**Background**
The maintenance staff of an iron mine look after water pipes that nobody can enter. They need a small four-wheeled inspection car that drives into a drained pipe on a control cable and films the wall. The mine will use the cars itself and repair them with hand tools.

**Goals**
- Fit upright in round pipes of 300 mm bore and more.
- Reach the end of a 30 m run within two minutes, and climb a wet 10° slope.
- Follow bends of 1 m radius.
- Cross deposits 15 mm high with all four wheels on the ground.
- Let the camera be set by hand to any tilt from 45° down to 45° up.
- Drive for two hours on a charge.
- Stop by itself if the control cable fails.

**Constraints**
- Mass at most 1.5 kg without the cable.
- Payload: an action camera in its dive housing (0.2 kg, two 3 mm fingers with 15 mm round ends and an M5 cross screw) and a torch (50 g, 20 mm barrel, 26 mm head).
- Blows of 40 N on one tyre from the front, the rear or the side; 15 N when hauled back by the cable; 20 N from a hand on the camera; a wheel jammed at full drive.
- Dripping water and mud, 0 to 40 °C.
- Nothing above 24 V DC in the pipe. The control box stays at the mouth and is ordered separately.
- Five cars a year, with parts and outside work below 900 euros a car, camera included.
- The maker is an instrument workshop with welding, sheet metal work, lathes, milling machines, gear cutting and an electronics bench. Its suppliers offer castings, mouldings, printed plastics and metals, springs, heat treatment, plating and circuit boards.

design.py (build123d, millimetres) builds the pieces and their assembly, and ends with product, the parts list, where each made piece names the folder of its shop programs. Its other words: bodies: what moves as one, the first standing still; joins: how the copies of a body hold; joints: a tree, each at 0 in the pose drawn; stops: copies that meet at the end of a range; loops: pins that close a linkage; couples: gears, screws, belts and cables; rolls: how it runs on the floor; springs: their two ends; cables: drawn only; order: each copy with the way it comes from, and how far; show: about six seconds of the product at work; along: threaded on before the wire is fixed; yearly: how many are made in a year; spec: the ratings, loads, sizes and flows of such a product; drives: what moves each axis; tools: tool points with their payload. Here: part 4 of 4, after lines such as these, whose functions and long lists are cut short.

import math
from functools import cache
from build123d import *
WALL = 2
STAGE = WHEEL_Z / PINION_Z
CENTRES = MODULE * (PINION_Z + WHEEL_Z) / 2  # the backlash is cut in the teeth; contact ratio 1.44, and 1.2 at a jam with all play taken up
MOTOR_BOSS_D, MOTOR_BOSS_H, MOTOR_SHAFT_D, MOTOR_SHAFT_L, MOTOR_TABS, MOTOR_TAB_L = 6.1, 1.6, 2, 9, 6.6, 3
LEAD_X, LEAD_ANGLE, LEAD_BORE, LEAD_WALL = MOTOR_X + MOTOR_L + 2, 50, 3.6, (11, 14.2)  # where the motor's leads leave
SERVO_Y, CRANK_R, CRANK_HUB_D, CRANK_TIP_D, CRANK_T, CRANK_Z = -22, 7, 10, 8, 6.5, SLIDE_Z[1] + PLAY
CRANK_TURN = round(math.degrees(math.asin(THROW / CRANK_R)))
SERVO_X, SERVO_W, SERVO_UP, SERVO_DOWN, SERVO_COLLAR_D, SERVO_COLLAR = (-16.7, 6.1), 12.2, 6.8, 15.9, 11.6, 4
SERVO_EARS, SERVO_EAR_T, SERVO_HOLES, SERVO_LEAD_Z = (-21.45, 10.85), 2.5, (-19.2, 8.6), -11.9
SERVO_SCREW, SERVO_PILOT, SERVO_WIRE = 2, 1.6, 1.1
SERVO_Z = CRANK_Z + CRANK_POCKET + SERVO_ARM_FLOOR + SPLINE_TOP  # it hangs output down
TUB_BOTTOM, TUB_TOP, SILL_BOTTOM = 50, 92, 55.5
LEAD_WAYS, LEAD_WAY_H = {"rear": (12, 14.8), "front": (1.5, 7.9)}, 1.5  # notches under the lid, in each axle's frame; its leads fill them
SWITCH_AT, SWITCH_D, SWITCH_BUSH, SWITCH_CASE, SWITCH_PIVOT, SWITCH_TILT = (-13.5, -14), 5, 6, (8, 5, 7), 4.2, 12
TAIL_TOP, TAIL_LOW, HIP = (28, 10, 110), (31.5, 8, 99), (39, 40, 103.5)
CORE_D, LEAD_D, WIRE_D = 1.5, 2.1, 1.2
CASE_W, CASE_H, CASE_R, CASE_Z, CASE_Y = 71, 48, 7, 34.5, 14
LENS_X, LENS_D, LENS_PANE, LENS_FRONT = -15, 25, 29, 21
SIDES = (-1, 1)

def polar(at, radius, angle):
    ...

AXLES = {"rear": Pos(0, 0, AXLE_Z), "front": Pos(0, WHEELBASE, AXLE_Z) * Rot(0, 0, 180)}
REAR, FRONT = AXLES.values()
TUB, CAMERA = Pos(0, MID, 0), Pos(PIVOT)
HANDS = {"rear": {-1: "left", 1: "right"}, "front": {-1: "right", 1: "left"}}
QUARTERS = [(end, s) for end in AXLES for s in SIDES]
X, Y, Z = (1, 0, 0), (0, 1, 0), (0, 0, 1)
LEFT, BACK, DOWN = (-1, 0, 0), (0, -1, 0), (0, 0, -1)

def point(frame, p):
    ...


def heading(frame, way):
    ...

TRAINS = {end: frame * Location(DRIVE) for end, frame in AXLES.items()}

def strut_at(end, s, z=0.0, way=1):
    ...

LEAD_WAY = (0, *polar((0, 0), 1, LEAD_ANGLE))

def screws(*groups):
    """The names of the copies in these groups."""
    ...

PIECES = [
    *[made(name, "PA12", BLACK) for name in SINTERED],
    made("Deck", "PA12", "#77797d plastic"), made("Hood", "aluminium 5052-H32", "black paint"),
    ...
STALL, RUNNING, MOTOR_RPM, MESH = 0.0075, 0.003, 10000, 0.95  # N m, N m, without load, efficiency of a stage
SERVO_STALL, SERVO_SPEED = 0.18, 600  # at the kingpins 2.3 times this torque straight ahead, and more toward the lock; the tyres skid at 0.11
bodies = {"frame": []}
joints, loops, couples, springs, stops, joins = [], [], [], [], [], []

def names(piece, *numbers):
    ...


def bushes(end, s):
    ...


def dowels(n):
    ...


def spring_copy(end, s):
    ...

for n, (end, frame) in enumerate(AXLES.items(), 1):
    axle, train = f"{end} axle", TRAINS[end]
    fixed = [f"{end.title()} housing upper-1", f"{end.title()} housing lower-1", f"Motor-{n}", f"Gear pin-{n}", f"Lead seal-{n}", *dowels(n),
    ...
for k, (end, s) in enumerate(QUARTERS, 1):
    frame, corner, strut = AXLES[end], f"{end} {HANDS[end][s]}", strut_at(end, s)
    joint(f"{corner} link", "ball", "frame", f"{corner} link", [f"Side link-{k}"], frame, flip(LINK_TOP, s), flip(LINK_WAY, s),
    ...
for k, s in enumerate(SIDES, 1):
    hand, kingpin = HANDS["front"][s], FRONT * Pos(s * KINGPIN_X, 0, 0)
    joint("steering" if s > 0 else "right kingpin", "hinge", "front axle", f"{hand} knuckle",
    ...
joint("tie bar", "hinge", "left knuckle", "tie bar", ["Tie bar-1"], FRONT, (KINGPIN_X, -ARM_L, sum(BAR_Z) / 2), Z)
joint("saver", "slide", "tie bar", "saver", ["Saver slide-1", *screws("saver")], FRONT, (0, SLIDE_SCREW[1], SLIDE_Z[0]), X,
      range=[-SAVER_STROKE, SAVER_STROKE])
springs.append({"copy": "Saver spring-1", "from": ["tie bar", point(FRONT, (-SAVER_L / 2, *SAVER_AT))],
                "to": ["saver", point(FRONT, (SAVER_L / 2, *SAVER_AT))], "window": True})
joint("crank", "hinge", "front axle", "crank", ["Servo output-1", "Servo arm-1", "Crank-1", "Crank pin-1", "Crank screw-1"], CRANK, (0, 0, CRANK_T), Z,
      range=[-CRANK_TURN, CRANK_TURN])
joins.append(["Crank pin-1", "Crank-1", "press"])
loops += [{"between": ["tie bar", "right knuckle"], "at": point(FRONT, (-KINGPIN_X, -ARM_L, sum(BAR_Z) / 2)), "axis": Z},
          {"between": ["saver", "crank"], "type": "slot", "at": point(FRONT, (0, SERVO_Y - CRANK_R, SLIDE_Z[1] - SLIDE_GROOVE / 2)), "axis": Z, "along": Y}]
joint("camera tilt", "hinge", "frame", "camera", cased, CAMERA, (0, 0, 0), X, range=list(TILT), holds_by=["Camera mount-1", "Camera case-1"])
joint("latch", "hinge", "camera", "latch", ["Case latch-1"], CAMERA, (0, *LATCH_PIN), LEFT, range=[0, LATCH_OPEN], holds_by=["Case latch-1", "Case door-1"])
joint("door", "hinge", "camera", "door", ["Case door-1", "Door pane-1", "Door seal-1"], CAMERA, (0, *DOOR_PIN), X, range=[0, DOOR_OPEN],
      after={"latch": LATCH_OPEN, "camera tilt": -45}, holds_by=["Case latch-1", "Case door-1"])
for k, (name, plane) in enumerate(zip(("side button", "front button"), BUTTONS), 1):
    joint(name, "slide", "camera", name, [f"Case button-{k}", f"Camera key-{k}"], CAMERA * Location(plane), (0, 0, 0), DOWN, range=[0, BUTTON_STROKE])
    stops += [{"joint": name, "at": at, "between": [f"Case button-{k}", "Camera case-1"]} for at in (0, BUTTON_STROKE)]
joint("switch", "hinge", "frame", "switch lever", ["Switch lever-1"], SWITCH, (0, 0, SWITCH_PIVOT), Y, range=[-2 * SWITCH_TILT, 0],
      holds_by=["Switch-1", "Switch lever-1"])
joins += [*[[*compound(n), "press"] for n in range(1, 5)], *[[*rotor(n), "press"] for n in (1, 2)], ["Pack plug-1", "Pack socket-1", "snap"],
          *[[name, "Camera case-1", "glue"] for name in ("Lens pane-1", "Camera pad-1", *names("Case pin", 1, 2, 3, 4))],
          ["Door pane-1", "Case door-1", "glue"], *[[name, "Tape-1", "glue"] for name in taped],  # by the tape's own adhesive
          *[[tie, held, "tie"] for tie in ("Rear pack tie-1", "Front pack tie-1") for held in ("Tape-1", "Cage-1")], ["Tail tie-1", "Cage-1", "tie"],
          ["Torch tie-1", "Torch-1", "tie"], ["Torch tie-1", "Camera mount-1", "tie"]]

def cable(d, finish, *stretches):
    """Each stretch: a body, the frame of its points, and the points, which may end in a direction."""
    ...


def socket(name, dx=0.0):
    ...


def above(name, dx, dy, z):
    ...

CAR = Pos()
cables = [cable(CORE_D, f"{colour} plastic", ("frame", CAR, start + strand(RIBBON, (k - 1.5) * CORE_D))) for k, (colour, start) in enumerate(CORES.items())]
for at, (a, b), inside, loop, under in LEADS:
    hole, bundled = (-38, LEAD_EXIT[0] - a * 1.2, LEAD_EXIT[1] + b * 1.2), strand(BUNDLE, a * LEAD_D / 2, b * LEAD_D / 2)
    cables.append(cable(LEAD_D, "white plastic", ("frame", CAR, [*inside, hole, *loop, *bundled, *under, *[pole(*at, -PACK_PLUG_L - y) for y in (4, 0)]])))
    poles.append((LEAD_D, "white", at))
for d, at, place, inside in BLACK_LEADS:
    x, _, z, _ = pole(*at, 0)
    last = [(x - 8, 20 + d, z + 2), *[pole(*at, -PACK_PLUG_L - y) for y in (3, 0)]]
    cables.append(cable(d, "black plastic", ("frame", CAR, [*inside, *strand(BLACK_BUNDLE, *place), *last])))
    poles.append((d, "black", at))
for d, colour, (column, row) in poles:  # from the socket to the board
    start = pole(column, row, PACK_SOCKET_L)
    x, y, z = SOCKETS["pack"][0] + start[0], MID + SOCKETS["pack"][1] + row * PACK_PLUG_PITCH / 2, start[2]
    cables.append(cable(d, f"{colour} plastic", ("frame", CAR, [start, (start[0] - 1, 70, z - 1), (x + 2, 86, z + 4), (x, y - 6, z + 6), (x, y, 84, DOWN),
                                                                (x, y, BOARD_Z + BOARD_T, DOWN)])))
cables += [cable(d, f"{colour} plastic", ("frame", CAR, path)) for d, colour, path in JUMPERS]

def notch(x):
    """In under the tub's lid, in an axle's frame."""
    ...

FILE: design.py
for s in SIDES:  # both leads of each motor and of the switch; the front axle is turned end for end, so its motor's leads change tabs
    sealed = [(LEAD_X + s * WIRE_D / 2, *polar((CENTRES, 0), r, LEAD_ANGLE), LEAD_WAY) for r in (LEAD_WALL[0] - 0.5, LEAD_WALL[1] + 0.5)]
    inside = [(LEAD_X, CENTRES + s * MOTOR_TABS, 0.8, Z), *([(LEAD_X + 0.4, 22.3, 5)] if s > 0 else [(LEAD_X + 0.2, 12, 3.8), (LEAD_X, 18.5, 4.3)]), *sealed,
              (22.5, 29 + s / 2, 12.5 - s / 2), (17.5, 32.5 + s / 2, 7.5 - s / 2), (10, 33 + s / 2, 7 - s / 2)]
    for e, (end, frame) in zip(SIDES, AXLES.items()):
        x, dx = LEAD_WAYS[end][1] - 1.35 + 0.6 * s, -1.25 * s * e
        rise = [(5.5 + 0.6 * s, 34, 18), (5 + 0.6 * s, 35.5, 34), (x - 0.5, 37.5, 46), *notch(x)]
        cables.append(cable(WIRE_D, f"{'black' if dx > 0 else '#5a1418'} plastic", (f"{end} axle", frame, inside), ("frame", frame, rise),
                            ("frame", CAR, [above(end, dx, 6 * e, 88.5), above(end, dx, 0, 80), socket(end, dx)])))
    under = [(SWITCH_AT[0] + 1.3 * s, SWITCH_AT[1], TUB_BOTTOM + WALL + SWITCH_CASE[2] + 2.5, Z), (-15.5 + s, -10.5, 65.5), (-21, -3.5 + s, 65.8)]
    cables.append(cable(WIRE_D, "black plastic", ("frame", TUB, [*under, (-24, s, 70), (-23, s - 2, 78), (-18, s - 9, 84.5)]),
                        ("frame", CAR, [above("switch", s, 0, 79), socket("switch", s)])))
for k, colour in enumerate(("#5a3a22", "#c0281e", "#e08020")):  # the servo's return, supply and pulse
    x, y, z = LEAD_WAYS["front"][0] + 0.7 + k * SERVO_WIRE, SERVO_Y + (1 - k) * SERVO_WIRE, SERVO_Z - SERVO_LEAD_Z
    dx, over = 2.54 * (k - 1), [(SERVO_X[1] - 1.5, y, z, X), (x + 9, y + 4, z), (x + 8, 0, z - 2), (x + 3, 16, z + 2)]
    cables.append(cable(SERVO_WIRE, f"{colour} plastic", ("front axle", FRONT, over), ("frame", FRONT, [(x + 2, 28, 41), (x, 38, 48), *notch(x)]),
                        ("frame", CAR, [(1 - x, 110, 89.5), (6 - x, 98, 95), above("servo", dx, 8, 96), above("servo", dx, 0, 86), socket("servo", dx)])))


# ---- Order of assembly
def put(members, way=None, travel=30, **more):
    return {"put": list(members), **({"from": list(way), "travel": travel} if way else {}), **more}


def group(name, *steps):
    return {"group": name, "steps": list(steps)}


def axle_steps(n, end):
    frame, train, title = AXLES[end], TRAINS[end], end.title()
    side = lambda s: heading(frame, (s, 0, 0))
    number = lambda s: QUARTERS.index((end, s)) + 1
    steps = [group(f"motor {n}", put([f"Motor-{n}", f"Motor shaft-{n}"]), put([f"Motor pinion-{n}"], heading(train, Z), 10)),
             *[group(f"compound {k}", put([f"Compound pinion-{k}"]), put([f"Compound wheel-{k}"], heading(train, DOWN), 6)) for k in (2 * n - 1, 2 * n)]]
    shaft = [put([f"{title} shaft-1"]), put([f"Output gear-{n}"], side(-1), 65), put([f"@compound {2 * n - 1}"], side(1), 100)]
    for k, s in enumerate(SIDES, 1):
        shaft += [*[put([bush], side(s), 55) for bush in bushes(end, s)], put([f"{'Hex end' if end == 'rear' else 'Drive cup'}-{k}"], side(s), 22)]
        if end == "front":  # lifted by both knuckles, the shaft hangs on their balls
            steps += [group(f"knuckle {k}", put([f"{HANDS[end][s].title()} knuckle-1"]), put([f"Wheel bush-{k}"], side(s), 20)),
                      group(f"stub {k}", put([f"Stub axle-{k}"]), put([f"Cross pin-{k}"], Y, 14), put([f"@knuckle {k}"], side(s), 40))]
            shaft += [put([f"@stub {k}"], side(s), 12)]
        down = heading(strut_at(end, s), DOWN)
        steps += [group(f"piston {number(s)}", put([f"Strut rod-{number(s)}"]), put([f"Strut gland-{number(s)}"], down, 36)),
                  group(f"strut {number(s)}", put([f"Strut barrel-{number(s)}"]), put([f"@piston {number(s)}"], down, 12), put([spring_copy(end, s)], down, 40),
                        put([f"Strut foot-{number(s)}"], down, 8))]
    steps += [group(f"{end} layshaft", put([f"@compound {2 * n}"]), put([f"Gear pin-{n}"], side(-1), 18)), group(f"{end} shaft", *shaft)]
    # the lower housing is the fixture: motor, layshaft and shaft are laid in its seats one by one, and their gears roll into mesh
    axle = [put([f"{title} housing lower-1"]), put(dowels(n), Z, 8), *[put([unit], Z) for unit in (f"@motor {n}", f"@{end} layshaft", f"@{end} shaft")],
            put([f"Side link-{number(s)}" for s in SIDES], Z, 12), *([put(["@tie bar"], Z)] if end == "front" else []),
            put([f"{title} housing upper-1"], Z), put(screws(f"{end} housing"), DOWN, 22),
            put([f"Lead seal-{n}"], in_place="poured"), put([f"Centre link-{n}"], Z, 12), put(screws(f"lug {end}"), side(-1), 15)]
    if end == "front":
        steps += [group("tie bar", put(["Tie bar-1"]), put(["Saver spring-1"], Z, 10), put(["Saver slide-1"], Z, 10), put(screws("saver"), DOWN, 14)),
                  group("crank", put(["Crank-1"]), put(["Crank pin-1"], Z, 12)),
                  group("servo", put(["Servo-1", "Servo output-1"]), put(["Servo arm-1"], DOWN, 6), put(["@crank"], DOWN, 6),
                        put(["Crank screw-1"], DOWN, 12))]
        axle += [put(screws("tie bar"), Z, 12), put(["@servo"], Z), put(names("Servo screw", 1, 2), Z, 26)]
    for s in SIDES:
        axle += [put([f"@strut {number(s)}"], Z, 12), put(screws(f"foot {end} {s}"), side(s), 14)]
    return [*steps, group(f"{end} axle", *axle)]


def outboard(end, s):
    return heading(AXLES[end], (s, 0, 0))


def chassis_steps(end):
    """The tub lies on its back, so the links' balls rest in their sockets; each axle is made fast before the next is picked up."""
    return [put([f"@{end} axle"], DOWN, 60), *[put(screws(f"{place} {end} {s}"), outboard(end, s), 13) for place in ("hinge", "top") for s in SIDES]]


order = [
    *axle_steps(1, "rear"), *axle_steps(2, "front"),
    *[group(f"wheel {k}", put([f"Rim-{k}"]), put([f"Tyre-{k}"], X, 40)) for k in range(1, 5)],
    group("hood", put(["Hood-1"]), put(["Camera mount-1"], Z, 10), put(screws("mount"), DOWN, 10)),
    # the pack is wired and taped on the bench, with its leads and their plug; the cells' leads are joined last
    group("pack", put(["Battery-1"]), put(["Left relay cover-1", "Left relay works-1", "Left relay base-1"], Z),
          put(["Right relay-1", "Right relay button-1", "Right relay flag-1"], Z), put(["Charging connector-1", "Charging fuse-1"], Z, 10),
          put(["Tape-1"], in_place="wound")),
    put(["Tub-1"]), put(["Switch-1", "Switch lever-1"], Z, 60), put(["Switch nut-1"], DOWN, 14), put(["Board-1"], Z), put(screws("board"), Z, 32),
    *chassis_steps("rear"), *chassis_steps("front"), put(names("Sill cap", 1, 2), DOWN, 12), put(screws("sill caps"), DOWN, 12),
    # the leads of socket, motors, servo and switch are plugged to the board before the lid goes on; nothing in the tub is live yet
    put(["Pack socket-1"], Z, 10), put(["Tub lid-1"], Z, 10), put(screws("lid"), Z, 10), put(["Deck-1"], Z, 12), put(screws("deck"), Z, 10),
    put(["Cage-1"], Z, 50), *[put(screws(f"cage {s}"), (s, 0, 0), 10) for s in SIDES], put(["@hood"], Z, 10), put(screws("hood"), Z, 10),
    *[step for k, (end, s) in enumerate(QUARTERS, 1)
      for step in (put([f"@wheel {k}"], outboard(end, s), 25), put(screws(f"wheel {end} {s}"), outboard(end, s), 22))],
    put(["@pack"], Z), put(["Rear pack tie-1", "Front pack tie-1", "Tail tie-1", "Ribbon tie-1", "Lead tie-1"], in_place="tied"), put(["Tether plug-1"], Z, 10),
    put(["Torch-1", "Torch glass-1"], Y, 65), put(["Torch tie-1"], in_place="tied"), put(["Nut-1"], LEFT, 8),
    put([name for body in ("camera", "latch", "door", "side button", "front button") for name in bodies[body]], Z, 20), put(["Thumb screw-1"], X, 22),
    put(["Pack plug-1"], BACK, 12),
]

GEARING = STAGE ** 3
product = {
    "name": "Tethered pipe inspection crawler",
    "yearly": 5,
    "pieces": {name: entry for piece in PIECES for name, entry in piece.items()},
    "bodies": bodies, "joins": joins, "joints": joints, "stops": stops, "loops": loops, "couples": couples, "springs": springs,
    "cables": cables, "order": order,
    "rolls": {"along": Y, "wheels": [["rear drive", "Tyre-1"], ["rear drive", "Tyre-2"], ["front right wheel", "Tyre-3"], ["front left wheel", "Tyre-4"]]},
    "drives": [*[{"joint": f"{end} drive", "by": [f"Motor-{n}", f"Motor shaft-{n}"], "rated": round(RUNNING * GEARING * MESH ** 3, 2),
                  "peak": round(STALL * GEARING * MESH ** 3, 2), "speed": round(6 * MOTOR_RPM / GEARING), "brake": False}
                 for n, end in enumerate(AXLES, 1)],
               {"joint": "crank", "by": ["Servo-1", "Servo output-1"], "rated": round(SERVO_STALL / 3, 2), "peak": SERVO_STALL, "speed": SERVO_SPEED,
                "brake": False}],
    # camera, torch and pack are its whole payload, and are among the pieces
    "tools": [{"on": "Camera-1", "at": point(CAMERA, (LENS_X, LENS_FRONT, CASE_Z + 4)), "payload_kg": 0}],
    # the camera is tilted by hand
    "show": [{"move": {"roll": 240}, "seconds": 1.5},
             {"move": {"roll": 320, "rear left strut": 2.8, "rear right strut": 5.5, "front left strut": 2.8, "front right strut": 5.5}, "seconds": 0.6},
             {"move": {"roll": 400, **{f"{end} {hand} strut": 0 for end in AXLES for hand in ("left", "right")}}, "seconds": 0.6},
             *[{"move": {"crank": turn, "saver": 0}, "seconds": seconds} for turn, seconds in ((CRANK_TURN, 0.4), (-CRANK_TURN, 0.6), (0, 0.3))],
             {"move": {"camera tilt": -25}, "seconds": 0.5}, {"move": {"camera tilt": 0}, "seconds": 0.5}, {"move": {"roll": 0}, "seconds": 1.5}],
    "spec": {"grams": 1100, "volts": 3.7,
             "loads": [{"on": "Cage-1", "newtons": 15, "way": BACK, "at": [-17, *TAIL_TOP[1:]]},  # hauled back by the tether
                       {"on": "Camera mount-1", "newtons": 20, "way": DOWN},  # a thumb on the camera
                       {"on": "Tyre-3", "newtons": 40, "way": BACK},  # run into a step at full speed
                       {"on": "Tyre-1", "newtons": 40, "way": Y},  # the same in reverse
                       {"on": "Tyre-2", "newtons": 40, "way": LEFT},  # a glance off the pipe's wall
                       {"joint": "rear drive", "newton_metres": 0.3}, {"joint": "front drive", "newton_metres": 0.3}]},  # a wheel jammed
}
